**Hand-over after the visit to the tomato grower**

They want a robot that rides the heating pipes between the crop rows and photographs the plants on both sides. Scouting on foot takes too many hours. We expect to sell about 50 a year.

**Site**
- Pipes: 45 mm outside diameter, 550 mm between centres, tops 200 mm above the soil.
- At the path a bow joins each pair. There the pipes lie on the concrete, which runs 300 mm in under the straight pipe.
- Near the bow each pipe has a welded lug, 3 mm high with 1:10 ramps. The far ends are open.
- Air up to 40 °C, near saturation, dripping roofs.

**What it must do**
- See both sides from 0.5 to 2.0 m above the soil, with the leaves about 0.5 m from the lens.
- Carry 5 kg of the grower's instruments and raise them by at least 220 mm. One more camera (0.2 kg) must look round at least 150° each way.
- Travel at 0.5 m/s or more, and run an eight-hour shift without a cable.
- Change rows by itself over the path.
- Stop for people. Closing gaps must respect fingers (ISO 13854, 25 mm).
- If it dies, one person must be able to push it out with under 200 N.

**Limits**
- 900 mm wide, 1.65 m long to turn on the path, and 2.6 m above the soil at full height.
- 250 kg without instruments, for the pipes' sake.

Staff operate it standing on the path. Visitors walk through, so it should look friendly.

Price: middle of the market. Cost matters, but reliability comes first.

The maker is a small machine builder with the usual local suppliers: casting, machining, moulding, printing, sheet and tube work, welding, coating, electronics and catalogue parts.

The designer's answer:

**Two kinds of ground**

The hard place is the bow, where the robot leaves the pipes and becomes a floor vehicle. I settle the wheels there first.

For loads I take 223 kg for the robot and 5 kg of instruments, so 2,240 N, with up to 60% on either axle. That is 670 N a roller.

The rail rollers have 120 mm treads and a flange of 170 mm. A flange inside the pipes would hang 25 mm below the treads and strike the bow's cross pipe. So the flanges go outside, with a coned face that clears the pipe by 4.4 mm and steers the robot back to the middle.

On the path, castors would be cheap. But wheels that lift the rollers 5 mm clear of the pipes must first climb 5 mm at the concrete's edge. The front pair then carries at least half the weight, so 75 mm castors would need a push of 1,120 × 18.7/32.5 = 640 N at a square edge, far more than rollers on wet pipe can give. I use four fixed, driven wheels of 200 mm outside the pipes, steered by their speeds. They reach 50 mm below the treads. The concrete lies 45 mm below the pipe tops, so they lift the rollers 5 mm clear. Apart from the flanges, and toe guards still to come outside the pipes, nothing else hangs below the treads.

The front floor wheels stand 240 mm behind the idle axle, so they find concrete before the rollers run out of pipe. The site gives 300 mm. The rear pair stands 200 mm ahead of the drive axle and also takes over in time.

Turning on the spot drags the tyres sideways. At a friction of 0.7, each wheel needs 0.7 × 547 N × 380/510 × 0.1 m = 28.5 N m, and the instruments add under 1. The 80:1 planetary gearmotors give 40.

**Driving on wet pipe**

The worst steady pull is an axle climbing the lugs: 0.1 × 1,340 N plus 2% rolling drag on the whole weight, 179 N in all. At 60 mm radius that is 10.7 N m. A 180 W motor at 1,500 rpm on a 15:1 worm reducer gives 13 N m, 28 at peak, and 100 rpm at the roller, so 0.63 m/s.

One motor on a solid rear axle needs no matching of left and right, as two roller motors would. A half-inch chain on equal 15-tooth sprockets lets the motor stand above the frame, and slots in its plate set the tension. Wet grip is the weak side. At a friction of 0.2, a drive axle with only 40% of the weight holds just 179 N, exactly what the lugs ask. That crossing needs testing.

The drive axle is C45, 20 mm, in housed bearings 340 mm apart. The pipe lies 105 mm outside each bearing, so it bends with 670 × 105 = 70 N m. Over the 640 mm³ left at the sprocket's keyway that is 110 MPa, and about 130 when a flange presses on its pipe with 335 N. The front axle stands still between two 6 mm hangers, and its rollers turn on sealed 6204 bearings.

The rollers are turned from acetal bar. Acetal grows more than steel, so the bearing seats start 0.2 mm tight, enough for damp and about 20 K. A long stop on hot pipe has to be tested.

**Frame and skin for fifty a year**

Two 40 × 40 × 2 tubes run the length, with rungs and arms welded across. If each bore half the weight in the middle of the 1,200 mm between the axles, it would bend with 1,120 × 1,200/4 = 336 N m. That is about 110 MPa with a tray screw hole at that place, well inside S235.

Moulded or thermoformed covers would look softer, but fifty a year would not carry tools for so many large shapes. I use 1.5 mm steel, laser-cut, rolled at the large radii, welded and powder coated. The noses are 2 mm. That asks for flat patterns and single curves. The console gets its friendly face from cut openings: two lamp eyes, a nose and a smile. The touch panel sits on a desk sloping at 48°, for someone standing on the path.

Only small awkward shapes, the chain guard and the camera head, are printed in nylon.

**Seeing high and low without a heavy top**

A single mast tube with one round rod in it would let the lifted box turn. Two 45 mm tubes, 130 mm apart, guide the lift inside themselves and carry cables. The left rod runs in a long acetal bush. The right one passes a short slotted bush that only stops rotation, so the two need not be exactly parallel.

If someone pulls the raised box at mid-height with 200 N, the weakest section is the relief below the rod's stud: 200 N × 111 mm over 181 mm³ gives 123 MPa. 304 bears that. A pull at the box's roof doubles it, and then the joint relies on the nut's clamping, which has to be tested. At 246 MPa 304 would yield, so the rods must be of aged 17-4PH stainless, good for 700 but dearer.

The lower box is fixed, and its cameras look 35° down from about 1.55 m. The upper pair looks level from 1.89 m. With 87° upright views, the upper pair covers 1.41 to 2.36 m at half a metre. The lower pair takes over from 1.63 m and reaches below 0.5 m.

The lifted parts weigh about 12 kg with instruments, so 120 N. The screw actuator gives 300 N over 250 mm and locks itself. With the lift down, 27 mm stay free under the upper box's sensing edge, and a bellows covers the actuator between the boxes.

The head turns through a 3:1 gear pair, 170° each way, with hardened stop pins just beyond.

**Power, stopping and cables**

Eight hours at 150 W take 1,200 Wh. Two 12 V 72 Ah lead-acid batteries hold 1,730. Lithium would save weight, but lead costs less, and 45 kg low in the frame steadies a tall machine.

From 0.63 m/s, with only the drive axle braked on wet pipe, the slide is 0.63²/(2 × 0.2 × 9.81 × 0.5) = 0.20 m plus reaction. So the robot slows to 0.1 m/s one metre before anything its range sensors see. A safety relay watches that speed and cuts all drives through two contactors. The rear has a contact edge. The front has none and relies on its range sensors, which keeps the face clean but is the design's weakest protection. It must have the same edge as the rear, with the charging inlet moved aside. None of the changes I call for is in the model below yet, and each of them holds up its release. At the open pipe ends I weld a 190 mm post on each pipe, which stops the drive axle 300 mm short.

Power and control gear stand in separate gasketed cabinets, one in each side. A duct ahead of the mast carries the supply, stop and CAN runs between them. Fixed cables climb the left mast tube behind a sleeve. The upper box's cable hangs in a free loop and rises through the hollow right rod. One handle frees all five brakes through Bowden cables.

**Building and reaching things**

The frame is welded and coated, then takes the front nose, axles, drives, battery tray, cabinets and rear nose, in that order. The body comes down with the console already on it, then the mast, boxes and batteries. Each floor wheel comes off sideways through an arch behind a screwed cover. The rail drive comes out backward once the rear panel and rear nose are off. The batteries lift out through a lid.

**Check against the brief**

- Rail, bow and lugs: geometry met; wet lug crossing to be tested.
- Width: met, 814 mm over the rear edge. Length: met, 1,483 mm, and 1,504 mm with the front edge.
- Height: met, 2,323 mm raised on the rail, and 5 mm more on the path.
- Mass: met on estimate. The budget is 195 kg plus 26 kg of sample rail, but with four floor drives and two cabinets the robot comes to about 223 kg. To be weighed.
- View from 0.5 to 2.0 m: met by geometry with the lift down. Fully raised, the two views leave a gap of about 35 mm at 1.64 m.
- Instruments: not yet met. The lift raises 5 kg by 250 mm, but a bracket to hold them is still missing. It must be added behind the upper box, bolted to the lift's yoke inside through a sealed opening in the back cover. Looking round: met, 170° each way.
- Speed: met on the pipes, 0.63 m/s; missed on the path, where the floor wheels give 0.39 m/s. Gearboxes of 60:1 must bring that to 0.52 m/s; their 30 N m barely covers a turn's 29, which has to be tested. Shift: met by capacity, with about 30% left when new.
- Finger gap: met at the lift, 27 mm. The rollers' nips lie behind skirts that end 40 mm above the pipes, and are still to be assessed. A hand fits through, so rollers need guards just clear of the lugs, and floor wheels toe guards, as the skirts ride 90 mm above the path.
- Pushing by hand: estimated at 80 N on the rail and 130 N on the path; to be tested. Missed on the lugs' short ramps, where 80 + 134 = 214 N are needed unless the robot arrives rolling. Missed too where the floor wheels meet the concrete: for the front pair, a square 5 mm edge takes at least 1,120 × 31.2/95 = 370 N. Both places need loose 1:50 ramps, those at the concrete on stands, as the soil lies 155 mm below its top: with rail and floor drives turning together, 80 + 130 N less 45 N of drag counted twice, plus 1,340/50 = 27 N, makes 192 N. That is only 8 N under the limit and built on estimated drags, so the push over the ramps must be measured too.
- Stopping for people, changing rows alone, and heat and dripping water: to be tested.
- Standing operation and friendly look: provided for; to be judged by users.
- Price: not costed.

design.py (build123d, millimetres) builds the pieces and their assembly, and ends with product, the parts list, where each made piece names the folder of its shop programs. Its other words: bodies: what moves as one, the first standing still; joins: how the copies of a body hold; joints: a tree, each at 0 in the pose drawn; lifts_off: kept on by its weight, or free to be pulled out; stops: copies that meet at the end of a range; couples: gears, screws, belts and cables; cables: drawn only; order: each copy with the way it comes from, and how far; show: about six seconds of the product at work; slings: cloth or cord fast to two bodies; yearly: how many are made in a year; spec: the ratings, loads, sizes and flows of such a product; drives: what moves each axis; tools: tool points with their payload; unit: two parts of one bought reducer or screw; tolerances: datums, sizes and fits that matter, by piece. Part 1 of 6:

FILE: design.py
"""Greenhouse pipe-rail inspection robot, standing on a length of its rail. The face looks toward -y."""

import math
from functools import cache
from itertools import pairwise

from build123d import *


UP, DOWN, LEFT, RIGHT, FRONT, BACK = (0, 0, 1), (0, 0, -1), (-1, 0, 0), (1, 0, 0), (0, -1, 0), (0, 1, 0)
SIDES = (-1, 1)
STANDING = (Align.CENTER, Align.CENTER, Align.MIN)
HANGING = (Align.CENTER, Align.CENTER, Align.MAX)
PITCH = {3: 0.5, 4: 0.7, 5: 0.8, 6: 1, 8: 1.25, 10: 1.5, 12: 1.75}  # ISO metric coarse
CORE = {3: 2.5, 4: 3.3, 5: 4.2, 6: 5, 8: 6.8, 10: 8.5, 12: 10.2}
CLEAR = {3: 3.4, 4: 4.5, 5: 5.5, 6: 6.6, 8: 9, 10: 11, 12: 13}
CLINCH_HOLE = {4: 5.4, 5: 6.4, 6: 8.7}
SKIN, PLATE, BRACKET = 1.5, 6, 3  # covers, welded plates, bent brackets
EDGE_BREAK, FITTING_D = 0.3, 35  # large sheets that hands or cables meet have their cut edges brushed off; holes up to this size take a nut, screw or fitting and stay square
FOAM, GASKET, SPACER_D, TAPE = 3, 2, 10, 2  # gasket foam as cut and as squeezed down to its spacers; double-sided foam tape
KEY, KEY_SEAT, KEY_RISE = 6, 3.5, 2.8  # DIN 6885 parallel key 6 x 6: depth in the shaft and in the hub
BUTTON_HOLE = 22.3  # IEC 60947-5-1 panel hole

# Pipe rail
GAUGE, PIPE_D, PIPE_WALL, RAIL_Z = 550, 45, 2.5, 200
PIPE_Z, PIPE_SEAM = RAIL_Z - PIPE_D / 2, 45  # the seam is turned off the running line
RAIL_START, RAIL_L, BOW_LEG, BOW_R = -2000, 3200, 90, 110
SLEEPER_YS, SLEEPER_L, SLEEPER_W, SLEEPER_H, SLEEPER_T = (-1900, -100, 900), 680, 150, 24, 2
CHAIR_W, CHAIR_BACK, CHAIR_TIP, CHAIR_SEAT = 50, 26, 22, 14
CHAIR_H = PIPE_Z - CHAIR_SEAT - SLEEPER_H
BUFFER_H = 190  # a post on each pipe ends the row: the rear range sensors see it, and the safety edge meets it
LUG_Y, LUG_L, LUG_W, LUG_H, LUG_TOE, LUG_RAMP = -1955, 64, 10, 3, 0.5, 25  # the rollers run over them, up and down ramps of 1:10
TRAVEL = (-1250, 300)

# Rollers and axles
TREAD_D, TREAD_W, FLANGE_D, FLANGE_W, ROLLER_X = 120, 90, 170, 27, 202
CONE_W = 18  # the flanges' coned faces centre the robot from 12 off line; they clear 45 pipe by 4.4, and 51 pipe by 3
ROLLER_L = TREAD_W + CONE_W + FLANGE_W
AXLE_Y, AXLE_Z, AXLE_D = 600, RAIL_Z + TREAD_D / 2, 20
BEARING_D, BEARING_W, RING_D, ROLLER_BORE = 47, 14, 28.6, 40  # 6204-2RS
AXLE_MIDDLE_D, SLEEVE_D, SLEEVE_BORE, SEAT_D, ROLLER_CORE = 25, 25, 21, 18, 26
HUB_X, HUB_L, HUB_D, HUB_FLANGE_D, HUB_FLANGE_T, HUB_PCD = 262, 54, 40, 80, 8, 62
HUB_KEY_L, TARGET_R, INSERT_D, INSERT_L = 40, 42, 7, 12  # brass inserts M6 take the hub's screws
SLIP = 0.02  # comes off every shaft that a hub or bearing slides on; these faces are masked in plating
PILLOW_H, PILLOW_BOLTS, PILLOW_FOOT = 33.3, 95, 14  # UCP204 housed bearing
END_WASHER_D, END_WASHER_T = 28, 3  # DIN 440 R, M8; 6 N m on the screw, which the drive axle's shoulder bears

# Frame
TUBE, TUBE_WALL, TUBE_R, MEMBER_X, MEMBER_L = 40, 2, 4, 170, 1420
FRAME_Z = AXLE_Z + PILLOW_H
FRAME_MID, FRAME_TOP = FRAME_Z + TUBE / 2, FRAME_Z + TUBE
MEMBER_IN, MEMBER_OUT = MEMBER_X - TUBE / 2, MEMBER_X + TUBE / 2
ARM_Y, HANGER_X, OUTRIGGER_YS, FLOOR_YS, END_RUNG_Y = -480, 344, (-240, 20, 280), (-360, 400), 690
RUNG_YS = (-END_RUNG_Y, ARM_Y, OUTRIGGER_YS[0], FLOOR_YS[1], END_RUNG_Y)
HANGER_DROP, HANGER_NOSE = 55, 45
BOLT_SLEEVE, RIVET_HOLE, RIVET_NUT_L = {8: 14, 10: 16}, 7, 11  # welded sleeves for through bolts; flush rivet nuts M5
SENSOR_D, TAB_W, TAB_HOLE, RAIL_TAB_HOLE = 12, 30, FRAME_Z - AXLE_Z, GAUGE / 2 - MEMBER_OUT
READER, LINE_SENSOR, READER_SCREWS = (90, 60, 24), (90, 40, 24), 70
DUCT, DUCT_Y, TIE_SLOT = (2 * MEMBER_OUT, 60, 45), -322, (10, 4)

# Floor running gear: four driven wheels outside the pipes, which steer by their speeds
# They reach 50 below the treads, so on a path that the pipes lie on they lift the rollers 5 clear of pipes and bow; nothing else hangs below the treads but the flanges
TYRE_D, RIM_D, TYRE_W, WHEEL_X, WHEEL_HUB_L, WHEEL_DROP = 200, 150, 40, 320, 30, 50
FLOOR_Z = RAIL_Z - WHEEL_DROP + TYRE_D / 2
CARRIER_X, CARRIER_T, GEARBOX_D, GEARBOX_L, GEARBOX_PILOT, GEARBOX_PCD, FLOOR_MOTOR_L = 302, 10, 80, 96, 56, 76, 160
LIGHTENING_D, LIGHTENING_PCD = 25, 90
ARCH_R, WHEEL_COVER_R, WHEEL_COVER_SCREW = TYRE_D / 2 + 3, 130, (55, 105)  # each wheel comes off through an arch behind a screwed cover

# Hand release of the brakes: each Bowden cable pulls along its motor's axis, against a stop on the motor
SHEATH_D, WIRE_D, SHEATH_BEND, NIPPLE = 5, 1.5, 50, (6, 7)
SHEATH_STOP, SHEATH_FOOT, SHEATH_SCREWS, SHEATH_GAP, WIRE_RISE = (30, 32), 26, (16, 18), 50, 22
ADJUSTER_L, ADJUSTER_OUT, ADJUSTER_HEAD, LEVER_W = 30, 16, 10, 8

# Rail drive
CHAIN_PITCH, CHAIN_ROLLER, CHAIN_LINKS, TEETH, TOOTH_W = 12.7, 8.5, 44, 15, 7  # ISO 606 08B-1
SPROCKET_R = CHAIN_PITCH / 2 / math.sin(math.pi / TEETH)
SPROCKET_D, SPROCKET_HUB_D, SPROCKET_L, GULLET_R, SPROCKET_KEY_L = 65, 45, 25, 4.4, 22
CHAIN_SPAN = (CHAIN_LINKS - TEETH) / 2 * CHAIN_PITCH
REDUCER_X, REDUCER_W, REDUCER_H, WORM_OFFSET, WORM_RATIO, REDUCER_HOLES = -70, 78, 100, 40, 15, (60, 70)
BED_Z = FRAME_TOP + PLATE
OUTPUT_Z = BED_Z + REDUCER_H / 2
CHAIN_SLOPE = math.degrees(math.asin((OUTPUT_Z - AXLE_Z) / CHAIN_SPAN))
OUTPUT_Y = AXLE_Y - CHAIN_SPAN * math.cos(math.radians(CHAIN_SLOPE))
MOTOR_D, MOTOR_L, BRAKE_L, ENCODER_L, MOTOR_FOOT = 80, 180, 36, 26, 70
BED_YS, BED_BOLT_YS, BED_W, TENSION = (385, 530), (445, 510), 372, 12
GUARD_R, GUARD_W, GUARD_WALL, GUARD_SCREWS = 46, 44, 2.5, ((38, 465), (38, 515))
GUARD_CHEEK, GUARD_TRAY_SCREWS = 7, ((15, -34), (65, -34))  # along the chain from the axle, and below its middle

# Batteries
BATTERY, BATTERY_Y, HANDLE, HANDLE_AT = (260, 168, 210), 192, (116, 40, 12), (55, -8)
TRAY_T, TRAY_Z, TRAY_W, TRAY_L, TRAY_SCREW_Y, STRAP_W = 2, 222, 268, 344, 130, 60
STRAP_PAD, STRAP_GAP, TRAY_PAD = 8, 5, (200, 20)  # foam, and the room that it is pressed into; strips that take up the batteries' tolerance
BATTERY_Z = TRAY_Z + TRAY_T
POLE_PLATE, POLE_REACH, POLE_RISE, BOOT_WALL, BOOT_GRIP, CORE_D = (22, 50, 2), 28, 18, 1.5, 1.2, 6  # a fuse on each plus post, a lug on each minus post, and boots over all four; single cores of 10 mm2

# Switchgear: power in a gasketed cabinet on the left, controls in one on the right; each opens in the hood's side
CABINET, CABINET_X, CABINET_Y, CABINET_SCREW_XS, CABINET_GAP, CABINET_R = (600, 180, 260), 375, OUTRIGGER_YS[1], (250, 350), 3, 16
CABINET_MID = FRAME_TOP + CABINET[2] / 2
SHELF, SHELF_SCREWS, SHELF_STANDOFF_D = (180, 550), (160, 520), 7.1
DIN_W, DIN_H, DIN_END, DIN_RAILS = 35, 7.5, 15, {-1: (290, -20), 1: (420, 10)}  # EN 60715 top-hat rails: length, and y of the middle
DRIVER, DRIVER_SCREWS, DRIVER_YS = (76, 124, 36), 112, (-212, 172, 252)  # front wheels, rear wheels, rail motor
MODULES = {"Charge breaker": (36, 82, 70), "Main breaker": (36, 82, 70), "Drive contactor": (45, 78, 86), "Precharge relay": (22, 78, 70), "Power terminals": (90, 56, 46),
           "Signal terminals": (72, 56, 46), "Network switch": (28, 95, 72), "Converter": (32, 90, 100), "PLC": (72, 90, 62), "Safety relay": (90, 99, 112),
           "Speed monitor": (23, 99, 112), "Lift cable socket": (28, 70, 56)}
MODULE_AT = {"Charge breaker": (-1, -144), "Main breaker": (-1, -107), "Drive contactor": (-1, -65, -19), "Precharge relay": (-1, 16), "Power terminals": (-1, 74),
             "Signal terminals": (1, -124), "Network switch": (1, -73), "Converter": (1, -42), "PLC": (1, 11), "Safety relay": (1, 93),
             "Speed monitor": (1, 150, 174, 198), "Lift cable socket": (1, -175)}  # side, and y of each copy
ENTRY_CUT, ENTRY_AT, ENTRY_PITCH, ENTRY_COLUMNS = (108, 48), (103, 90), (13, 15), 8
ENTRIES = {  # the cables through each end of the cabinets, with their diameters
    "Rear power entry": {"right wheel": 9, "left wheel": 9, "motor": 9, "brake": 4, "encoder": 5, "rail speed": 5, "minus": CORE_D, "plus": CORE_D, "front speed": 5, "rear speed": 5},
    "Front power entry": {"inlet": 8, "to switch": CORE_D, "from switch": CORE_D, "left wheel": 9, "right wheel": 9, "feed": 8, "contactors": 6, "CAN": 5},
    "Front control entry": {"stop out": 5, "stop back": 5, "buttons": 6, "panel data": 5, "computer data": 5, "computer": 5, "panel": 4, "release": 4,
                            "eyes": 4, "lift": 8, "mast": 5, "mast data": 5, "mast bus": 4, "interlock": 4, "reader": 4, "path": 4,
                            "feed": 8, "contactors": 6, "CAN": 5, "sonars": 4, "rail": 4, "line": 4, "pulse": 4},
    "Rear control entry": {"edge": 4, "stop": 5, "rail speed": 5, "rear speed": 5, "front speed": 5, "sonars": 4, "rail": 4, "line": 4, "path": 4}}
CARD, CARD_T, CARD_SCREWS, STANDOFF_L = (100, 70), 1.6, (92, 62), 10
CARD_SOCKETS = {"supply": (-30, 27), "motor": (6, 27), "lamps 1": (21, 27), "lamps 2": (33, 27),
                "sensor 1": (-32, -28), "sensor 2": (-19, -28), "encoder": (-4, -28), "host": (15, -28), "field": (30, -28)}

# Noses
NOSE_W, NOSE_L, NOSE_R, SKIRT_H, SKIRT_T, DECK_Z, SEAM = 770, 250, 80, 220, 2, RAIL_Z + 260, 0.5
SONAR_SPOTS, SONAR_D = ((162, 48), (258, 164)), 18  # across, and below the deck
NOTCH_W, NOTCH_H = 24, 42
SKIRT_PLUG_D, SKIRT_PLUG_DROP = 8, 115
INLET_Y, INLET_Z, INLET, INLET_D = -590, 335, (64, 100, 20), 32
EDGE_Z, EDGE_H, EDGE_W, EDGE_LEAD_Y = 345, 30, 22, 25  # rear safety edge
STAND_Y, STAND_L, STAND_W, STAND_SCREW_X, STAND_SCREWS = 570, 130, 42, 215, 100
DECK_BAR, DECK_WASHER = (24, STAND_L, PLATE), (17, 6.4, 3)  # the console stands over the front deck, so that is screwed from below

# Body
HOOD_W, HOOD_L, HOOD_R, HOOD_Z = 760, 960, 50, RAIL_Z + 555
STOP_AT = (332, -330)
REAR_STOP_AT = (300, 660)  # stop button in the back wall
HATCH, HATCH_Y, LID_LAP = (600, 380), 210, 20
REAR_OPENING, REAR_LAP, REAR_FOOT = (400, 680), 22, DECK_Z + 1  # width and top of the way to the rail drive; its panel
VENT, VENT_PITCH, VENT_Z = (90, 6), (110, 16), 630  # air the batteries; the body is open below and its gaskets only keep drips out
GROMMET_D, HOOD_GROMMETS = 32, ((-150, -255), (150, -255))
OUTRIGGER_L = HOOD_W / 2 - SKIN - PLATE - MEMBER_OUT

# Console: its outline runs back and up from the foot of the face
CONSOLE_W, CONSOLE_Y, CONSOLE_R = 550, -650, 25
CREASE, RIDGE, CONSOLE_DEPTH = (135, 446), (325, 660), 440
CONSOLE_Z = DECK_Z + SEAM
FACE_LEAN = math.degrees(math.atan2(CREASE[1], CREASE[0]))
DESK_LEAN = math.degrees(math.atan2(RIDGE[1] - CREASE[1], RIDGE[0] - CREASE[0]))
FACE = Plane.XY.rotated((FACE_LEAN, 0, 0))
DESK = Plane((0, *CREASE), RIGHT, Plane.XY.rotated((DESK_LEAN, 0, 0)).z_dir)
STEP = (-HOOD_L / 2 - CONSOLE_Y, HOOD_Z - CONSOLE_Z)  # the corner of the hood that the console sits over
EYE_D, EYE_PITCH, EYE_S, EYE_DEPTH, LAMP_D = 80, 192, 380, 14, 66
SNOUT, SNOUT_S = (82, 46), 276
SMILE_SPAN, SMILE_SAG, SMILE_W, SMILE_S = 310, 58, 20, 206
BACKING, BACKING_S = (360, 130), 248  # closes nose and smile from behind
PANEL, PANEL_CUT, PANEL_S, PANEL_T, SCREEN = (271, 213), (260, 202), 138, 6, (222, 126)
PANEL_BODY = (PANEL_CUT[0] - 1, PANEL_CUT[1] - 1)
PANEL_CLIPS, JACK_X, JACK_Z = (PANEL_BODY[0], 120), 7.5, -16
RECESS, RECESS_X, RECESS_S, RECESS_DEPTH, BUTTON_PITCH = (208, 66), 220, 135, 20, 64
SIDE_RECESS_AT, RELEASE_S, ISOLATOR_S = (-336, 830), -30, 65  # brake release and main switch lie in a third recess, in the right side, within reach from the path
RELEASE, RELEASE_SCREWS, RELEASE_HANDLE, ISOLATOR = (60, 40, 60), 80, 56, (48, 48, 55)
DROP_X = CONSOLE_W / 2 - SKIN - RECESS_DEPTH - RELEASE[2] / 2
DROP_GROMMETS = [(DROP_X, SIDE_RECESS_AT[0] + s) for s in (RELEASE_S, ISOLATOR_S)]  # their cables go straight down through the hood
FIX_X, FIX_YS, FIX_ZS, FIX_LIP = 258, (-400, -250), (510, 670), 30  # console to hood
DOORWAY, DOOR_Z, DOOR_LAP = (440, 240), 930, 20
RACK_Y, RACK, RACK_FOOT, RACK_SCREWS, COMPUTER, COMPUTER_SCREWS = -330, (260, 200), 40, 200, (180, 120, 52), (196, 80)

# Mast
MAST_Y, MAST_D, MAST_WALL, MAST_PITCH, TIE_D, TIE_L, TIE_Z = -80, 45, 2.5, 130, 20, 89, 1330
PAD, FOOT, FOOT_BOLTS, MAST_CABLE_D = (240, 132, 10), (270, 156, 8), (200, 100), 30
BEARER_WALL, PAD_TOP, PAD_HOLE = 3, HOOD_Z + GASKET, (PAD[0] + 8, PAD[1] + 8)
BEARER_Z = PAD_TOP - PAD[2] - TUBE
FOOT_TOP = PAD_TOP + FOOT[2]

# Sensor boxes: width, depth, height; their backs lie in one plane
LOWER, UPPER, LOWER_Z, UPPER_Z, BOX_BACK = (535, 230, 282), (508, 150, 222), 1488, 1775, 0
LIFT_GAP, LIFT_EDGE = 35, (504, 144, 15, 8)  # the lower roof lies behind its front wall, so 27 stay free under the sensing edge (ISO 13854, fingers: 25)
ROOF_H, FRONT_RETURN = UPPER_Z - LIFT_GAP - LOWER_Z, 12
LOWER_Y, UPPER_Y = BOX_BACK - (LOWER[1] - SKIN) / 2, BOX_BACK - UPPER[1] / 2
LOWER_FLOOR, UPPER_FLOOR, UPPER_TOP = LOWER_Z + SKIN, UPPER_Z + SKIN, UPPER_Z + UPPER[2]
ANTENNA_AT, ANTENNA_H, PROBE_AT = (187, -196), 61, (-172, -185)
BOX_LIP, WINDOW, PANE_LAP, PANE_T = 20, (110, 110), 8, 3
LOWER_FLOOR_W, MOUNT_TILT = 375, 35  # the lower box's ends slope in, square to cameras that look down at the fruit
PERCH, PERCH_Y, PERCH_SCREWS, TUBE_ROOM, WELL = (240, 150), -100, (212, 120), 0.6, (184, 104)  # the mast's shelf and the opening over it
CAMERA, CAMERA_SCREWS, LAMP_BAR, LAMP_SCREWS, LAMP_OFFSET = (90, 25, 25), 45, (96, 20, 14), 70, 40  # all upright
LENS_COLLAR, LENS_OPENING, LENS_GAP = 8, (72, 14), 6  # foam from the camera's face to the pane shuts the lamps' reflections out
CAMERA_SET = TAPE + PANE_T + LENS_GAP + CAMERA[2]
MOUNT_W, MOUNT_FOOT, MOUNT_SCREW, MOUNT_SCREWS = 104, 30, 19, 70
UPPER_MOUNT_X, MOUNT_KNEE, MOUNT_ARM, UPPER_MOUNT_H = UPPER[0] / 2 - SKIN - CAMERA_SET, 29, 115, 165
BOARD_Y, BOARD, BOARD_FOOT, BOARD_SCREWS = 7 - LOWER[1], (290, 190), 26, 260
LOWER_CARD_AT, ROUTER_AT, ROUTER, ROUTER_SCREWS = (-75, 120), (75, 120), (100, 80, 28), 112
BLOCK_AT, BLOCK, BLOCK_SCREWS = (-75, 55), (20, 60, 16), 72
UPPER_CARD_X, SWITCH_X, HUB, HUB_SCREWS = -134, 148, (56, 84, 24), 60
JUNCTION, EDGE_LEAD_AT = (50, 76, 30), (165, -11)

# Lift: the left rod runs in a long bush and guides it; the right one only keeps it from turning, and carries its cable
STROKE, ROD_D, ROD_BORE, BUSH_L, BUSH_RIM, BUSH_PLAY, BUSH_PILOT = 250, 20, 10, 160, 5, 0.25, 2.7  # the shut-in acetal takes up 0.18 of the play at 70 C
FLOATING_L, FLOATING_LAND, FLOATING_PLAY, FLOATING_RELIEF = 50, 12, 2, 23
MAST_TOP, MAST_BORE, BUSH_SEAT = LOWER_Z + ROOF_H - 10, MAST_D - 2 * MAST_WALL, 40.5
ROD_L, STUD_D, STUD_PITCH, STUD_L, RELIEF_D, RELIEF_L = 435, 16, 1.5, 22, 13.7, 4
ROD_FLATS, FLATS_L, FLATS_DROP = 17, 12, 12
SHIELD_D, SHIELD_WALL, SHIELD_L, SHIELD_SEAT = 25, 1.5, 265, 15  # parts the left rod from the fixed cables for its whole stroke; its knurled end is pressed into the bush
BUSH_SCREW_Z, OUTLET_Z, OUTLET_D = MAST_TOP - 40, LOWER_Z + 58, 25
SADDLE_X, SADDLE_DROP = -15, 13  # the lift's cable hangs from here in a free loop
PIN_D, PIN_Z, ACTUATOR_L, ACTUATOR_D, CLEVIS_W, ACTUATOR_EYE = 8, LOWER_Z + 28, 365, 36, 52, 38
PIN_SPACER = (14, 8.2, 12.5)  # one on each side of the rod's eye keeps the actuator's tube in the middle of its way into the upper box
YOKE, CHEEK_W, CHEEK_FOOT, CHEEK_SCREWS = (170, 110, 8), 44, 28, (26, 86)
YOKE_TOP = UPPER_FLOOR + YOKE[2]
BELLOWS_D, BELLOWS_BORE, BELLOWS_FOLDS, BELLOWS_SHEET = 90, 46, 10, 0.6  # disc bellows from the lower roof to the upper floor: it keeps fingers and water from the actuator
BELLOWS_FLANGE, BELLOWS_SCREWS = (78, ACTUATOR_D + 4, 5), 62

# Pan head
HEAD, HEAD_R, HEAD_Z, HEAD_WALL, LENS_Z, LENS_D = (55, 55, 73), 6, UPPER_TOP + 3, 3, 48, 14
HEAD_BASE, HEAD_PIN_Z, HEAD_SCREWS, MODULE_SCREWS = 20, 11, (44, 38), 28
HEAD_ROOM, HEAD_PAD, LENS_HOLDER_D, STANDPIPE = (36, 46.5), (50, 67), 20, 4  # foam seals cover and lens, and the spindle stands above the floor
V_RING_W, ROOF_WASHER = 6, (9, 4.2, 1.5)  # a VA-20 is fitted at 6.0; bonded sealing washers
MODULE, PINION_TEETH, GEAR_TEETH, GEAR_W, GEAR_LIFT, BACKLASH = 1, 20, 60, 6, 9.5, 0.1
PAN_CENTRES = MODULE * (PINION_TEETH + GEAR_TEETH) / 2
PAN_BASE, PAN_BASE_X, PAN_FLOOR, PAN_RIB, PAN_SCREWS = (110, 84, 46), 12, 24, 9, (90, 75)
PAN_Z = UPPER_TOP - SKIN - PAN_BASE[2] + PAN_FLOOR
SPINDLE_D, SPINDLE_BORE, COLLAR_D, PAN_BEARING_D, PAN_BEARING_W = 15, 9, 20, 24, 5  # 6802-2RS
PAN_MOTOR_D, PAN_MOTOR_L, PAN_PILOT, PAN_PCD, PAN_WEB, PAN_SHAFT, HOME_R, HOME_D = 28, 72, 16, 22, 3, 6, 23, 8
PAN_SEAT_D, PAN_SHOULDER, PAN_TAP, PAN_SPACER, RACE_D = PAN_BEARING_D + 0.02, 1.25, 8, 12, 17.6
PAN_STACK, HOME_Z = 2 * PAN_BEARING_W + PAN_SPACER, GEAR_LIFT - 0.5
PAN_RANGE, STOP_R, STOP_PIN_D, STOP_PINS = 170, 24, 3, (10, 20)  # a hardened pin on the gear meets one in the base at 173 each way
STOP_PIN_HOLE = 2.98  # press fit for a dowel ISO 8734, 3 m6
PAN_COLLAR, SLIP_RING, SLIP_RING_DROP, SLIP_RING_SCREWS = 3, (22, 28), 8, 36


def at(point, way=UP, across=None):
    """A place whose z axis points along way."""
    return Location(Plane(point, across, way) if across else Plane(point, z_dir=way))


def grid(across, along, x=0, y=0):
    """The four corners of a bolt pattern."""
    return [(x + i * across / 2, y + j * along / 2) for i in SIDES for j in SIDES]


def circle_of(diameter, count, start=0):
    turns = [math.radians(start + 360 * k / count) for k in range(count)]
    return [(diameter / 2 * math.cos(a), diameter / 2 * math.sin(a)) for a in turns]


def rim_screws(width, height, across, up):
    """Screws spaced evenly round a rectangle."""
    return [(width * (i / (across - 1) - 0.5), height * (j / (up - 1) - 0.5))
            for i in range(across) for j in range(up) if i in (0, across - 1) or j in (0, up - 1)]


LID_SCREWS = rim_screws(HATCH[0] + LID_LAP, HATCH[1] + LID_LAP, 5, 4)
DOOR_SCREWS = rim_screws(DOORWAY[0] + DOOR_LAP, DOORWAY[1] + DOOR_LAP, 5, 3)
NOSE_BACK = HOOD_L / 2 + SEAM


def cover_screws(box):
    return rim_screws(box[0] - 80, box[2] - BOX_LIP - 4, box[0] // 150, 2)


def folded(plane, points, t, radius=None):
    """Section of a bent sheet. One face runs through points, and the metal lies to their left; radius is inside the bends."""
    line = [Vector(*p) for p in points]
    ways = [(b - a).normalized() for a, b in pairwise(line)]
    normals = [Vector(-w.Y, w.X) for w in ways]
    mitres = [normals[0], *((a + b) / (1 + a.dot(b)) for a, b in pairwise(normals)), normals[-1]]
    back = [p + m * t for p, m in zip(line, mitres)]
    with BuildSketch(plane) as section:
        with BuildLine():
            Polyline(*line, *reversed(back), close=True)
        make_face()
        for k, (a, b) in enumerate(pairwise(ways), 1):
            outer, inner = (line[k], back[k]) if a.cross(b).Z > 0 else (back[k], line[k])
            fillet(section.vertices().sort_by_distance(inner)[0], radius or t)
            fillet(section.vertices().sort_by_distance(outer)[0], (radius or t) + t)
    return section.sketch


def half_section(*steps):
    """Half section about z through (diameter, z) corners."""
    with BuildSketch(Plane.XZ) as section:
        with BuildLine():
            Polyline(*[(d / 2, z) for d, z in steps], close=True)
        make_face()
    return section.sketch


def rims(part, *corners):
    """The circular edges of a round piece at the given (diameter, z) corners."""
    return [e for e in part.edges().filter_by(GeomType.CIRCLE)
            if any(abs(2 * e.radius - d) < 1e-3 and (e.arc_center - Vector(0, 0, z)).length < 1e-3 for d, z in corners)]


def drill(plane, spots, d, depth):
    """Holes from a plane, against its normal, in the piece being built."""
    with Locations(plane), Locations(*spots):
        Cylinder(d / 2, depth, align=HANGING, mode=Mode.SUBTRACT)


def tap(plane, spots, d, depth):
    """Blind tapped holes: the core goes three pitches deeper."""
    drill(plane, spots, d, depth)
    drill(plane, spots, CORE[d], depth + 3 * PITCH[d])


def flange(corner, outward, rise, span, height, t):
    """A flange with its bend reliefs on the piece being built; corner is the middle of its outside corner."""
    plane = Plane(corner, outward, Vector(outward).cross(Vector(rise)))
    with Locations(plane):
        Box(3 * t, t, span + 2 * t, align=(Align.MAX, Align.MIN, Align.CENTER), mode=Mode.SUBTRACT)
    extrude(folded(plane, [(-4 * t, 0), (0, 0), (0, height)], t), amount=span / 2, both=True)


def break_edges(sheet, t, size, fitting=FITTING_D):
    """Breaks the cut edges on both faces of the sheet being built; size 0 leaves it as cut."""
    cut, skin = set(), set()
    for face in sheet.faces():
        narrow = 2 * face.area < t * sum(e.length for e in face.edges())
        (cut if narrow else skin).update(face.edges())
    if size:
        edges = [e for e in sheet.edges() if e in cut and e in skin]
        chamfer([e for e in edges if not e.is_closed or 2 * e.radius > fitting], size)


def hub_keyway(bore, length):
    Box(bore / 2 + KEY_RISE, KEY, length, align=(Align.MIN, Align.CENTER, Align.MIN), mode=Mode.SUBTRACT)


def slab(size, radius, holes=(), d=0):
    """A flat plate on z = 0 with round corners and one size of hole."""
    with BuildPart() as plate:
        with BuildSketch():
            RectangleRounded(size[0], size[1], radius)
            if holes:
                with Locations(*holes):
                    Circle(d / 2, mode=Mode.SUBTRACT)
        extrude(amount=size[2])
    return plate.part


def flat_cover(size, radius, holes, d, edge):
    with BuildPart() as cover:
        add(slab(size, radius, holes, d))
        break_edges(cover, size[2], edge)
    return cover.part


def ring(outside, bore, length):
    with BuildPart() as piece:
        with BuildSketch():
            Circle(outside / 2)
            Circle(bore / 2, mode=Mode.SUBTRACT)
        extrude(amount=length)
    return piece.part


def gasket(size, opening, screws=()):
    with BuildPart() as foam:
        with BuildSketch():
            RectangleRounded(*size, 6)
            RectangleRounded(*opening, 6, mode=Mode.SUBTRACT)
            if screws:
                with Locations(*screws):
                    Circle(SPACER_D / 2, mode=Mode.SUBTRACT)
        extrude(amount=FOAM)
    return foam.part


# ---------------------------------------------------------------- the rail

def make_rail_pipe():
    return ring(PIPE_D, PIPE_D - 2 * PIPE_WALL, RAIL_L)


def make_rail_bow():
    with BuildPart() as bow:
        with BuildLine() as path:
            reach = BOW_LEG + BOW_R
            FilletPolyline((-GAUGE / 2, 0), (-GAUGE / 2, -reach), (GAUGE / 2, -reach), (GAUGE / 2, 0), radius=BOW_R)
        with BuildSketch(Plane((-GAUGE / 2, 0, 0), z_dir=FRONT)):
            Circle(PIPE_D / 2)
            Circle(PIPE_D / 2 - PIPE_WALL, mode=Mode.SUBTRACT)
        sweep(path=path.line)
    return bow.part


def make_sleeper(edge=EDGE_BREAK):
    half = [(SLEEPER_W / 2 - 32, SLEEPER_H - SLEEPER_T), (SLEEPER_W / 2 - 20, 0), (SLEEPER_W / 2, 0)]
    with BuildPart() as sleeper:
        extrude(folded(Plane.YZ, [(-y, z) for y, z in reversed(half)] + half, SLEEPER_T), amount=SLEEPER_L / 2, both=True)
        break_edges(sleeper, SLEEPER_T, edge)
    return sleeper.part


def rail_post(height):
    """A channel with the pipe's seat in its top end."""
    half = CHAIR_W / 2
    with BuildPart() as post:
        extrude(folded(Plane.XY, [(CHAIR_TIP, half), (-CHAIR_BACK, half), (-CHAIR_BACK, -half), (CHAIR_TIP, -half)], BRACKET), amount=height, dir=UP)
        drill(Plane.XZ.offset(half), [(0, height + CHAIR_SEAT)], PIPE_D, CHAIR_W)
    return post.part


def make_rail_chair():
    return rail_post(CHAIR_H)


def make_rail_stop():
    return rail_post(BUFFER_H)


def make_rail_lug():
    half = LUG_L / 2
    with BuildPart() as lug:
        with BuildSketch(Plane.YZ):
            Polygon((-half, 0), (half, 0), (half, LUG_TOE), (half - LUG_RAMP, LUG_H), (LUG_RAMP - half, LUG_H), (-half, LUG_TOE), align=None)
        extrude(amount=LUG_W / 2, both=True)
    return lug.part


# ---------------------------------------------------------------- the frame

def box_tube(plane, length, wall=TUBE_WALL):
    with BuildPart() as tube:
        with BuildSketch(plane):
            RectangleRounded(TUBE, TUBE, TUBE_R)
            RectangleRounded(TUBE - 2 * wall, TUBE - 2 * wall, TUBE_R - wall, mode=Mode.SUBTRACT)
        extrude(amount=length / 2, both=True)
    return tube.part


TUBE_TOP, TUBE_UNDER = Plane.XY.offset(TUBE / 2), Plane((0, 0, -TUBE / 2), RIGHT, DOWN)
OUTRIGGER_X = MEMBER_OUT + OUTRIGGER_L / 2
READER_FIXINGS = [(s * READER_SCREWS / 2, 0) for s in SIDES]


def make_long_member():
    with BuildPart() as member:
        add(box_tube(Plane.XZ, MEMBER_L))
        drill(TUBE_TOP, [(0, AXLE_Y + s * PILLOW_BOLTS / 2) for s in SIDES], BOLT_SLEEVE[10] + 0.2, TUBE)
        drill(TUBE_TOP, [(0, y) for y in BED_BOLT_YS], BOLT_SLEEVE[8] + 0.2, TUBE)
        drill(TUBE_TOP, [(0, BATTERY_Y + k * TRAY_SCREW_Y) for k in (-1, 0, 1)], RIVET_HOLE, TUBE_WALL)
    return member.part


def make_bearing_sleeve():
    return ring(BOLT_SLEEVE[10], CLEAR[10], TUBE)


def make_motor_sleeve():
    return ring(BOLT_SLEEVE[8], CLEAR[8], TUBE)


def make_rung():
    with BuildPart() as rung:
        add(box_tube(Plane.YZ, 2 * MEMBER_IN))
        drill(TUBE_UNDER, READER_FIXINGS, RIVET_HOLE, TUBE_WALL)
    return rung.part


def frame_arm(reach):
    with BuildPart() as arm:
        add(box_tube(Plane.YZ, reach - MEMBER_OUT))
        drill(TUBE_UNDER, [(0, 0)], 5, TUBE_WALL)  # vent and drain
    return arm.part


def make_hanger_arm():
    return frame_arm(HANGER_X)


def make_wheel_arm():
    return frame_arm(CARRIER_X)


def make_outrigger():
    with BuildPart() as outrigger:
        add(box_tube(Plane.YZ, OUTRIGGER_L))
        drill(TUBE_TOP, [(x - OUTRIGGER_X, 0) for x in CABINET_SCREW_XS], RIVET_HOLE, TUBE_WALL)
    return outrigger.part


def make_outrigger_cap():
    return slab((TUBE, TUBE, PLATE), TUBE_R, [(0, 0)], 6)


def make_mast_post():
    with BuildPart() as post:
        add(box_tube(Plane.XY, BEARER_Z - FRAME_TOP))
        drill(Plane.YZ.offset(TUBE / 2), [(0, (FRAME_TOP - BEARER_Z + TUBE) / 2)], 5, TUBE_WALL)  # vent and drain
    return post.part


def make_mast_bearer():
    with BuildPart() as bearer:
        add(box_tube(Plane.YZ, 2 * MEMBER_OUT, BEARER_WALL))
        drill(TUBE_TOP, [(s * FOOT_BOLTS[0] / 2, 0) for s in SIDES], CLEAR[12], BEARER_WALL)
    return bearer.part


MAST_XS = [s * MAST_PITCH / 2 for s in SIDES]
BELLOWS_FIXINGS = [(s * BELLOWS_SCREWS / 2, 0) for s in SIDES]


def make_mast_pad():
    with BuildPart() as pad:
        add(slab(PAD, 6, grid(*FOOT_BOLTS), 10))
        drill(Plane.XY.offset(PAD[2]), [(x, 0) for x in MAST_XS], MAST_CABLE_D, PAD[2])
    return pad.part


def make_axle_hanger():
    """Flat, about the axle; x runs toward the arm. The axle enters its slot from below."""
    reach, top = AXLE_Y + ARM_Y + TUBE / 2, FRAME_TOP - AXLE_Z
    with BuildPart() as hanger:
        with BuildSketch() as outline:
            Polygon((-HANGER_NOSE, -HANGER_DROP), (HANGER_NOSE, -HANGER_DROP), (reach, top - TUBE), (reach, top), (0, top), (-HANGER_NOSE, top - TUBE), align=None)
            fillet(outline.vertices(), TUBE_R)
            with Locations((0, -HANGER_DROP / 2)):
                SlotCenterToCenter(HANGER_DROP, AXLE_D + 0.5, rotation=90, mode=Mode.SUBTRACT)
        extrude(amount=PLATE)
    return hanger.part


def make_wheel_carrier():
    top, chin = FRAME_TOP + PLATE - FLOOR_Z, GEARBOX_D / 2 + 2
    with BuildPart() as carrier:
        with BuildSketch():
            with Locations((0, (top - chin) / 2)):
                RectangleRounded(2 * chin, top + chin, 10)
            Circle(GEARBOX_PILOT / 2 + 0.2, mode=Mode.SUBTRACT)
            with Locations(*circle_of(GEARBOX_PCD, 4, 45)):
                Circle(CLEAR[6] / 2, mode=Mode.SUBTRACT)
        extrude(amount=CARRIER_T)
    return carrier.part


def make_cable_duct(edge=EDGE_BREAK):
    """Lies across the long members, from one cabinet to the other; its slots take the ties and drain it."""
    length, width, height = DUCT
    with BuildPart() as duct:
        extrude(folded(Plane.YZ, [(-width / 2, height), (-width / 2, 0), (width / 2, 0), (width / 2, height)], SKIN), amount=length / 2, both=True)
        with BuildSketch():
            with GridLocations(length / 4, width - 24, 3, 2):
                SlotOverall(*TIE_SLOT)
        extrude(amount=SKIN, mode=Mode.SUBTRACT)
        break_edges(duct, SKIN, edge)
    return duct.part


STAND_FIXINGS = [(STAND_SCREW_X - MEMBER_OUT, s * STAND_SCREWS / 2) for s in SIDES]


def make_deck_stand():
    height = DECK_Z - SKIRT_T - FRAME_Z - 10
    with BuildPart() as stand:
        extrude(folded(Plane.XZ, [(STAND_W, 0), (0, 0), (0, -height)], BRACKET), amount=STAND_L / 2, both=True)
        drill(Plane.XY, STAND_FIXINGS, CLINCH_HOLE[6], BRACKET)
    return stand.part


def sensor_tab(reach):
    with BuildPart() as tab:
        with BuildSketch() as outline:
            Rectangle(TAB_W, reach + TAB_W / 2, align=(Align.CENTER, Align.MIN))
            fillet(outline.vertices().group_by(Axis.Y)[-1], 6)
            with Locations((0, reach)):
                Circle(CLEAR[SENSOR_D] / 2, mode=Mode.SUBTRACT)
        extrude(amount=BRACKET)
    return tab.part


def make_sensor_tab():
    return sensor_tab(TAB_HOLE)


def make_rail_tab():
    return sensor_tab(RAIL_TAB_HOLE)


# ---------------------------------------------------------------- running gear

IDLE_HALF, DRIVE_HALF = HANGER_X + PLATE - 0.5, HUB_X + HUB_L - 0.5
END_TAP = 16
HUB_KEY_Z, SPROCKET_KEY_Z = HUB_X + HUB_L / 2, (TOOTH_W - SPROCKET_L) / 2
JOURNAL_D = AXLE_D - SLIP


def axle(half, end_d, shoulder, middle_d):
    with BuildPart() as shaft:
        revolve(half_section((0, -half), (end_d, -half), (end_d, -shoulder), (middle_d, -shoulder), (middle_d, shoulder), (end_d, shoulder), (end_d, half), (0, half)), Axis.Z)
        chamfer(rims(shaft, (end_d, -half), (end_d, half)), 1)
        chamfer(rims(shaft, (middle_d, -shoulder), (middle_d, shoulder)), 0.3)
        for s in SIDES:
            tap(Plane((0, 0, s * half), z_dir=(0, 0, s)), [(0, 0)], 8, END_TAP)
    return shaft.part


def make_idle_axle():
    return axle(IDLE_HALF, JOURNAL_D, ROLLER_X, AXLE_MIDDLE_D)


def make_drive_axle():
    """From ground bar 20 f7, which the sprocket and the housed bearings slide along."""
    with BuildPart() as shaft:
        add(axle(DRIVE_HALF, SEAT_D - SLIP, HUB_X, JOURNAL_D))
        for z, d, length in ((-HUB_KEY_Z, SEAT_D, HUB_KEY_L), (SPROCKET_KEY_Z, AXLE_D, SPROCKET_KEY_L), (HUB_KEY_Z, SEAT_D, HUB_KEY_L)):
            with BuildSketch(Plane((d / 2 - KEY_SEAT, 0, z), UP, RIGHT)):
                SlotOverall(length, KEY)
            extrude(amount=KEY, mode=Mode.SUBTRACT)
    return shaft.part


def roller(*bore):
    """Tread from z = 0, flange at the outer end; bore runs from the flange back to z = 0."""
    outside = ((TREAD_D, 0), (TREAD_D, TREAD_W), (FLANGE_D, TREAD_W + CONE_W), (FLANGE_D, ROLLER_L))
    with BuildPart() as wheel:
        with BuildSketch(Plane.XZ) as section:
            with BuildLine():
                Polyline(*[(d / 2, z) for d, z in (*outside, *bore)], close=True)
            make_face()
            for (d, z), radius in zip(outside, (3, 6, 6, 6)):
                fillet(section.vertices().sort_by_distance((d / 2, z))[0], radius)
        revolve(axis=Axis.Z)
    return wheel.part


def make_idle_roller():
    """Acetal grows 0.35% against steel, damp and 20 K warmer: the seats are 0.43% tight, and the inner one is 1 deeper than its bearing."""
    seat, near, far = BEARING_D - 0.2, BEARING_W + 1, ROLLER_L - BEARING_W
    with BuildPart() as wheel:
        add(roller((seat, ROLLER_L), (seat, far), (ROLLER_BORE, far), (ROLLER_BORE, near), (seat, near), (seat, 0)))
        chamfer(rims(wheel, (seat, 0), (seat, ROLLER_L)), 1)
        tap(Plane(Vector(), RIGHT, DOWN), circle_of(2 * TARGET_R, 4, 45), 5, 12)
    return wheel.part


HUB_START = HUB_X - ROLLER_X
HUB_FACE = HUB_START + HUB_L - HUB_FLANGE_T


def make_drive_roller():
    well, seat = HUB_FLANGE_D + 4, HUB_D - 0.1
    with BuildPart() as wheel:
        add(roller((well, ROLLER_L), (well, HUB_FACE), (seat, HUB_FACE), (seat, HUB_START - 1), (ROLLER_CORE, HUB_START - 1), (ROLLER_CORE, 0)))
        chamfer(rims(wheel, (well, ROLLER_L), (seat, HUB_FACE)), 1)
        drill(Plane.XY.offset(HUB_FACE), circle_of(HUB_PCD, 4, 45), INSERT_D, INSERT_L + 3)
    return wheel.part


def make_roller_hub():
    neck = HUB_L - HUB_FLANGE_T
    with BuildPart() as hub:
        revolve(half_section((SEAT_D, 0), (HUB_D, 0), (HUB_D, neck), (HUB_FLANGE_D, neck), (HUB_FLANGE_D, HUB_L), (SEAT_D, HUB_L)), Axis.Z)
        chamfer(rims(hub, (HUB_D, 0), (HUB_FLANGE_D, neck), (HUB_FLANGE_D, HUB_L)), 1)
        chamfer(rims(hub, (SEAT_D, 0)), 0.3)
        hub_keyway(SEAT_D, HUB_L)
        drill(Plane.XY.offset(HUB_L), circle_of(HUB_PCD, 4, 45), CLEAR[6], HUB_FLANGE_T)
    return hub.part


def sleeve(length):
    with BuildPart() as spacer:
        add(ring(SLEEVE_D, SLEEVE_BORE, length))
        chamfer(rims(spacer, (SLEEVE_D, 0), (SLEEVE_D, length)), 0.5)
    return spacer.part


def make_bearing_spacer():
    return sleeve(ROLLER_L - 2 * BEARING_W)


def make_axle_collar():
    return sleeve(HANGER_X - ROLLER_X - ROLLER_L)


def gullet(cutter=0):
    """One tooth gap on +x, as tip, root, bottom, root, tip and the middles of its flanks; with a cutter's radius, the path of its centre."""
    seat, rise = Vector(SPROCKET_R, 0), 180 / TEETH
    neighbour = seat.rotate(Axis.Z, 2 * rise)
    toward = (seat - neighbour).normalized()
    flank = [neighbour + toward.rotate(Axis.Z, turn) * (CHAIN_PITCH - GULLET_R + cutter) for turn in (36, 18, 0)]
    return [*flank, seat - Vector(GULLET_R - cutter, 0), *(Vector(p.X, -p.Y) for p in reversed(flank))]


SET_SCREW_Z = (SPROCKET_L - TOOTH_W) / 2


def sprocket(bore):
    """Hub from z = 0, teeth at the top; a gap and the keyway lie on +x."""
    neck, gap = SPROCKET_L - TOOTH_W, gullet()
    with BuildPart() as wheel:
        revolve(half_section((bore, 0), (SPROCKET_HUB_D, 0), (SPROCKET_HUB_D, neck), (SPROCKET_D, neck), (SPROCKET_D, SPROCKET_L), (bore, SPROCKET_L)), Axis.Z)
        chamfer(rims(wheel, (SPROCKET_HUB_D, 0), (SPROCKET_D, neck), (SPROCKET_D, SPROCKET_L)), 1)
        chamfer(rims(wheel, (bore, 0)), 0.5)
        with BuildSketch(mode=Mode.PRIVATE) as cut:
            with BuildLine():
                for k in (0, 2, 4):
                    ThreePointArc(*gap[k:k + 3])
                Line(gap[-1], gap[0])
            make_face()
        with BuildSketch(Plane.XY.offset(neck)):
            with PolarLocations(0, TEETH):
                add(cut.sketch)
        extrude(amount=TOOTH_W, mode=Mode.SUBTRACT)
        hub_keyway(bore, SPROCKET_L)
        drill(Plane((0, SPROCKET_HUB_D / 2, SET_SCREW_Z), z_dir=BACK), [(0, 0)], 6, SPROCKET_HUB_D / 2)
    return wheel.part


def make_axle_sprocket():
    return sprocket(AXLE_D)


def make_motor_sprocket():
    return sprocket(SEAT_D)


REDUCER_SCREWS = grid(*REDUCER_HOLES, REDUCER_X, OUTPUT_Y)
BED_Y = sum(BED_YS) / 2


def make_motor_plate():
    with BuildPart() as plate:
        with BuildSketch():
            RectangleRounded(BED_W, BED_YS[1] - BED_YS[0], 6)
            with Locations((0, BED_YS[1] - BED_Y)):
                RectangleRounded(GUARD_W + 8, 164, 6, mode=Mode.SUBTRACT)
            with Locations(*[(s * MEMBER_X, y - BED_Y) for s in SIDES for y in BED_BOLT_YS]):
                SlotCenterToCenter(TENSION, CLEAR[8], rotation=90, mode=Mode.SUBTRACT)
        extrude(amount=PLATE)
        drill(Plane.XY.offset(PLATE), [(x, y - BED_Y) for x, y in REDUCER_SCREWS], CLEAR[8], PLATE)
        drill(Plane.XY.offset(PLATE), [(x, y - BED_Y) for x, y in GUARD_SCREWS], 5, PLATE)
    return plate.part


CHAIN_WAY = Vector(0, OUTPUT_Y - AXLE_Y, OUTPUT_Z - AXLE_Z).normalized()
CHAIN_UP = Vector(LEFT).cross(CHAIN_WAY)
CHAIN_PLANE = Plane(Vector(), CHAIN_WAY, LEFT)


GUARD_IN, MOTOR_AXIS = GUARD_W / 2 - GUARD_WALL, (OUTPUT_Y - AXLE_Y, OUTPUT_Z - AXLE_Z)
SHAFT_ROOM = {-1: SPROCKET_HUB_D + 4 + TENSION, 1: AXLE_D + 4 + TENSION}  # the guard moves with the motor plate


def chain_room(width, x=0):
    """An oval round both sprockets."""
    with BuildSketch(CHAIN_PLANE.offset(-x)) as oval:
        with Locations((CHAIN_SPAN / 2, 0)):
            SlotCenterToCenter(CHAIN_SPAN, width)
    return oval.sketch


def make_chain_guard():
    """About the drive axle: a hood that drops over the chain and stands on the motor plate."""
    (y, z), floor = MOTOR_AXIS, BED_Z - AXLE_Z
    with BuildPart() as guard:
        extrude(chain_room(2 * GUARD_R), amount=GUARD_W / 2, both=True)
        with Locations((0, y, floor)):
            Box(GUARD_W, GUARD_R, z - floor, align=(Align.CENTER, Align.MAX, Align.MIN))
        extrude(chain_room(2 * (GUARD_R - GUARD_WALL)), amount=GUARD_IN, both=True, mode=Mode.SUBTRACT)
        with BuildSketch(Plane.YZ):
            front = y - GUARD_R + GUARD_WALL
            Polygon((GUARD_R, 0), (0, 0), (y, z), (front, z), (front, -GUARD_R), (GUARD_R, -GUARD_R), align=None)
        extrude(amount=GUARD_IN, both=True, mode=Mode.SUBTRACT)
        for side, centre, width in ((-1, (0, 0), SHAFT_ROOM[-1]), (-1, MOTOR_AXIS, SPROCKET_HUB_D + 4), (1, (0, 0), SHAFT_ROOM[1])):
            with BuildSketch(Plane.YZ):
                with Locations(centre), Locations((0, -GUARD_R)):
                    SlotCenterToCenter(2 * GUARD_R, width, rotation=90)
            extrude(amount=side * GUARD_W, mode=Mode.SUBTRACT)
        (x, first), (_, last) = GUARD_SCREWS
        with Locations((GUARD_IN + 1, (first + last) / 2 - AXLE_Y, floor)):
            Box(x + 8 - GUARD_IN, last - first + 16, PLATE, align=(Align.MIN, Align.CENTER, Align.MIN))
        drill(Plane.XY.offset(floor + PLATE), [(x, y - AXLE_Y) for x, y in GUARD_SCREWS], CLEAR[5], PLATE)
        drill(CHAIN_PLANE.offset(-GUARD_IN), GUARD_TRAY_SCREWS, 3.2, GUARD_WALL)
    return guard.part

def make_guard_tray():
    """About the drive axle: slides up under the chain, between the guard's walls, and closes it."""
    left, end = 0.6 - GUARD_IN, CHAIN_SPAN - 15
    with BuildPart() as tray:
        extrude(chain_room(2 * GUARD_R, left), amount=GUARD_IN - left, dir=RIGHT)
        extrude(chain_room(2 * (GUARD_R - GUARD_WALL), left + GUARD_WALL), amount=GUARD_IN - GUARD_CHEEK - left - GUARD_WALL, dir=RIGHT, mode=Mode.SUBTRACT)
        for side in SIDES:
            extrude(chain_room(SHAFT_ROOM[side]), amount=GUARD_IN, dir=(side, 0, 0), mode=Mode.SUBTRACT)
        with BuildSketch(Plane.YZ):
            Polygon((2 * GUARD_R, -0.3), (0, -0.3), MOTOR_AXIS, (MOTOR_AXIS[0], CHAIN_SPAN), (2 * GUARD_R, CHAIN_SPAN), align=None)
        extrude(amount=GUARD_IN, both=True, mode=Mode.SUBTRACT)
        split(bisect_by=Plane(CHAIN_WAY * end, z_dir=CHAIN_WAY), keep=Keep.BOTTOM)
        drill(CHAIN_PLANE.offset(GUARD_CHEEK - GUARD_IN), GUARD_TRAY_SCREWS, 2.4, GUARD_CHEEK)
    return tray.part


def make_wheel_centre():
    dish = RIM_D - 20
    with BuildPart() as centre:
        revolve(half_section((AXLE_D, 0), (RIM_D, 0), (RIM_D, TYRE_W), (dish, TYRE_W), (dish, WHEEL_HUB_L), (AXLE_D, WHEEL_HUB_L)), Axis.Z)
        chamfer(rims(centre, (RIM_D, 0), (RIM_D, TYRE_W), (dish, TYRE_W)), 1)
        chamfer(rims(centre, (AXLE_D, 0)), 0.5)
        hub_keyway(AXLE_D, WHEEL_HUB_L)
        drill(Plane.XY.offset(WHEEL_HUB_L), circle_of(LIGHTENING_PCD, 6, 30), LIGHTENING_D, WHEEL_HUB_L)
    return centre.part


# ---------------------------------------------------------------- battery bay and switchgear plates

WING = MEMBER_OUT - 2


def make_battery_tray(edge=EDGE_BREAK):
    rim, half = FRAME_TOP - TRAY_Z, TRAY_W / 2
    with BuildPart() as tray:
        extrude(folded(Plane.XZ, [(-WING, rim), (-half, rim), (-half, 0), (half, 0), (half, rim), (WING, rim)], TRAY_T), amount=TRAY_L / 2, both=True)
        for s in SIDES:
            flange((0, s * TRAY_L / 2, 0), (0, s, 0), UP, TRAY_W - 40, 30, TRAY_T)
        drill(Plane.XY.offset(rim + TRAY_T), [(s * MEMBER_X, k * TRAY_SCREW_Y) for s in SIDES for k in (-1, 0, 1)], CLEAR[6], TRAY_T)
        drill(Plane.XY.offset(TRAY_T), grid(TRAY_W / 2, TRAY_L / 2), 20, TRAY_T)  # drains
        break_edges(tray, TRAY_T, edge, fitting=CLEAR[8])
    return tray.part


def make_battery_strap(edge=EDGE_BREAK):
    top, half = BATTERY_Z + BATTERY[2] + STRAP_GAP - FRAME_TOP - TRAY_T, TRAY_W / 2 - TRAY_T
    with BuildPart() as strap:
        extrude(folded(Plane.XZ, [(-WING, 0), (-half - 2, 0), (-half - 2, top), (half + 2, top), (half + 2, 0), (WING, 0)], TRAY_T), amount=STRAP_W / 2, both=True)
        drill(Plane.XY.offset(TRAY_T), [(s * MEMBER_X, 0) for s in SIDES], CLEAR[6], TRAY_T)
        break_edges(strap, TRAY_T, edge)
    return strap.part


def make_tray_pad():
    return slab((*TRAY_PAD, FOAM), 4)


def make_strap_pad():
    return slab((BATTERY[0] - 20, STRAP_W - 4, STRAP_PAD), 4)


DIN_FIXINGS = {side: [(0, y + s * (length / 2 - DIN_END)) for s in SIDES] for side, (length, y) in DIN_RAILS.items()}
DRIVER_FIXINGS = [(s * DRIVER_SCREWS / 2, y) for y in DRIVER_YS for s in SIDES]
SHELF_FIXINGS = grid(*SHELF_SCREWS, 0, CABINET_Y)
SHELF_FACE = Plane((0, -CABINET_Y, BRACKET))
STANDOFF_D = 4.2


def switchgear_plate(nuts):
    with BuildPart() as plate:
        add(slab((*SHELF, BRACKET), 6))
        drill(SHELF_FACE, SHELF_FIXINGS, CLEAR[5], BRACKET)
        drill(SHELF_FACE, nuts, CLINCH_HOLE[4], BRACKET)
    return plate.part


def make_control_plate():
    return switchgear_plate(DIN_FIXINGS[1])


def make_power_plate():
    return switchgear_plate(DIN_FIXINGS[-1] + DRIVER_FIXINGS)


def make_control_card():
    return slab((*CARD, CARD_T), 3, grid(*CARD_SCREWS), 3.2)


# ---------------------------------------------------------------- noses: origin on the deck, in the middle of the open edge

NOSE_DEPTH = NOSE_L - SEAM
SONARS = [(s * x, -drop) for x, drop in SONAR_SPOTS for s in SIDES]
DECK_SCREWS = grid(2 * STAND_SCREW_X, STAND_SCREWS, 0, NOSE_BACK - STAND_Y)


def nose_line(grow=0):
    half, tip = NOSE_W / 2 + grow, -NOSE_DEPTH - grow
    return [(-half, 0), (-half, tip), (half, tip), (half, 0)]


def nose_skirt(y, z, d):
    """With one hole in its left side."""
    with BuildPart() as skirt:
        extrude(folded(Plane.XY, nose_line(), SKIRT_T, NOSE_R - SKIRT_T), amount=SKIRT_H, dir=DOWN)
        drill(Plane.XZ.offset(NOSE_DEPTH), SONARS, SONAR_D + 0.4, SKIRT_T)
        with BuildSketch(Plane.YZ):
            with Locations((NOSE_BACK - AXLE_Y, -SKIRT_H)):
                RectangleRounded(NOTCH_W, 2 * NOTCH_H, 3)
        extrude(amount=NOSE_W / 2, both=True, mode=Mode.SUBTRACT)
        drill(Plane((-NOSE_W / 2, y, z - DECK_Z), z_dir=LEFT), [(0, 0)], d, SKIRT_T)
    return skirt.part


def make_front_skirt(edge=EDGE_BREAK):
    with BuildPart() as skirt:
        add(nose_skirt(INLET_Y + NOSE_BACK, INLET_Z, INLET_D + 0.5))
        drill(Plane.XZ.offset(NOSE_DEPTH), [(0, -SKIRT_PLUG_DROP)], SKIRT_PLUG_D, SKIRT_T)
        break_edges(skirt, SKIRT_T, edge)
    return skirt.part


def make_rear_skirt(edge=EDGE_BREAK):
    with BuildPart() as skirt:
        add(nose_skirt(-EDGE_LEAD_Y, EDGE_Z, 8))
        drill(Plane.YZ.offset(NOSE_W / 2), [(NOSE_BACK - FLOOR_YS[1], FLOOR_Z - DECK_Z)], 2 * ARCH_R, NOSE_W)  # the rear arches run on into it
        break_edges(skirt, SKIRT_T, edge)
    return skirt.part


def make_nose_deck():
    with BuildPart() as deck:
        with BuildSketch() as outline:
            Polygon(*nose_line(-SKIRT_T), align=None)
            fillet(outline.vertices().group_by(Axis.Y)[0], NOSE_R - SKIRT_T)
            with Locations(*DECK_SCREWS):
                Circle(CLEAR[6] / 2 + 0.7, mode=Mode.SUBTRACT)
        extrude(amount=SKIRT_T, dir=DOWN)
    return deck.part


def make_deck_bar():
    return slab(DECK_BAR, 4, [(0, s * STAND_SCREWS / 2) for s in SIDES], 6)


# ---------------------------------------------------------------- body: origin in the middle of its top

CONSOLE_TOP_SCREWS = [(s * FIX_X, y) for s in SIDES for y in FIX_YS]
CONSOLE_WALL_SCREWS = [(s * FIX_X, z) for s in SIDES for z in FIX_ZS]
RACK_FIXINGS = [(s * RACK_SCREWS / 2, RACK_Y + RACK_FOOT - 14) for s in SIDES]
BACK_WALL = Plane((0, HOOD_L / 2, -HOOD_Z), LEFT, BACK)  # x runs to the left, y is the height over the floor
REAR_PANEL = (REAR_OPENING[0] + 2 * REAR_LAP, REAR_OPENING[1] + REAR_LAP - REAR_FOOT)
REAR_PANEL_Z = REAR_FOOT + REAR_PANEL[1] / 2
REAR_SCREWS = [(x, z) for x, z in rim_screws(REAR_PANEL[0] - REAR_LAP, REAR_PANEL[1] - REAR_LAP, 3, 3) if x or z > 0]
BACK_WALL_SCREWS = [(x, z + REAR_PANEL_Z) for x, z in REAR_SCREWS]
WHEEL_COVER_FIXINGS = [(s * WHEEL_COVER_SCREW[0], WHEEL_COVER_SCREW[1]) for s in SIDES]
ARCH_SCREWS = [(y + along, FLOOR_Z + rise) for y in FLOOR_YS for along, rise in WHEEL_COVER_FIXINGS]
CABINET_OPENING = (CABINET[0] + 2 * CABINET_GAP, CABINET[2] + 2 * CABINET_GAP, CABINET_R + CABINET_GAP)


def make_hood(edge=EDGE_BREAK):
    half, wall = HOOD_L / 2, HOOD_Z - DECK_Z + 6
    with BuildPart() as hood:
        extrude(folded(Plane.YZ, [(half, -wall), (half, 0), (-half, 0), (-half, -wall)], SKIN, HOOD_R - SKIN), amount=HOOD_W / 2, both=True)
        with BuildSketch():
            with Locations((0, HATCH_Y)):
                RectangleRounded(*HATCH, 10)
            with Locations((0, MAST_Y)):
                RectangleRounded(*PAD_HOLE, 6)
        extrude(amount=-SKIN, mode=Mode.SUBTRACT)
        drill(Plane.XY, [(x, y + HATCH_Y) for x, y in LID_SCREWS], CLINCH_HOLE[5], SKIN)
        drill(Plane.XY, [(s * STOP_AT[0], STOP_AT[1]) for s in SIDES], BUTTON_HOLE, SKIN)
        drill(Plane.XY, [*HOOD_GROMMETS, *DROP_GROMMETS], GROMMET_D, SKIN)
        drill(Plane.XY, CONSOLE_TOP_SCREWS, CLEAR[6] + 1, SKIN)
        drill(Plane.XY, RACK_FIXINGS, CLEAR[5], SKIN)
        drill(Plane.XZ.offset(half), [(x, z - HOOD_Z) for x, z in CONSOLE_WALL_SCREWS], CLEAR[6] + 1, SKIN)
        drill(BACK_WALL, [(-REAR_STOP_AT[0], REAR_STOP_AT[1])], BUTTON_HOLE, SKIN)
        drill(BACK_WALL, BACK_WALL_SCREWS, CLINCH_HOLE[5], SKIN)
        with BuildSketch(BACK_WALL):
            RectangleRounded(*REAR_OPENING, 10, align=(Align.CENTER, Align.MIN))
        extrude(amount=-SKIN, mode=Mode.SUBTRACT)
        break_edges(hood, SKIN, edge)
    return hood.part
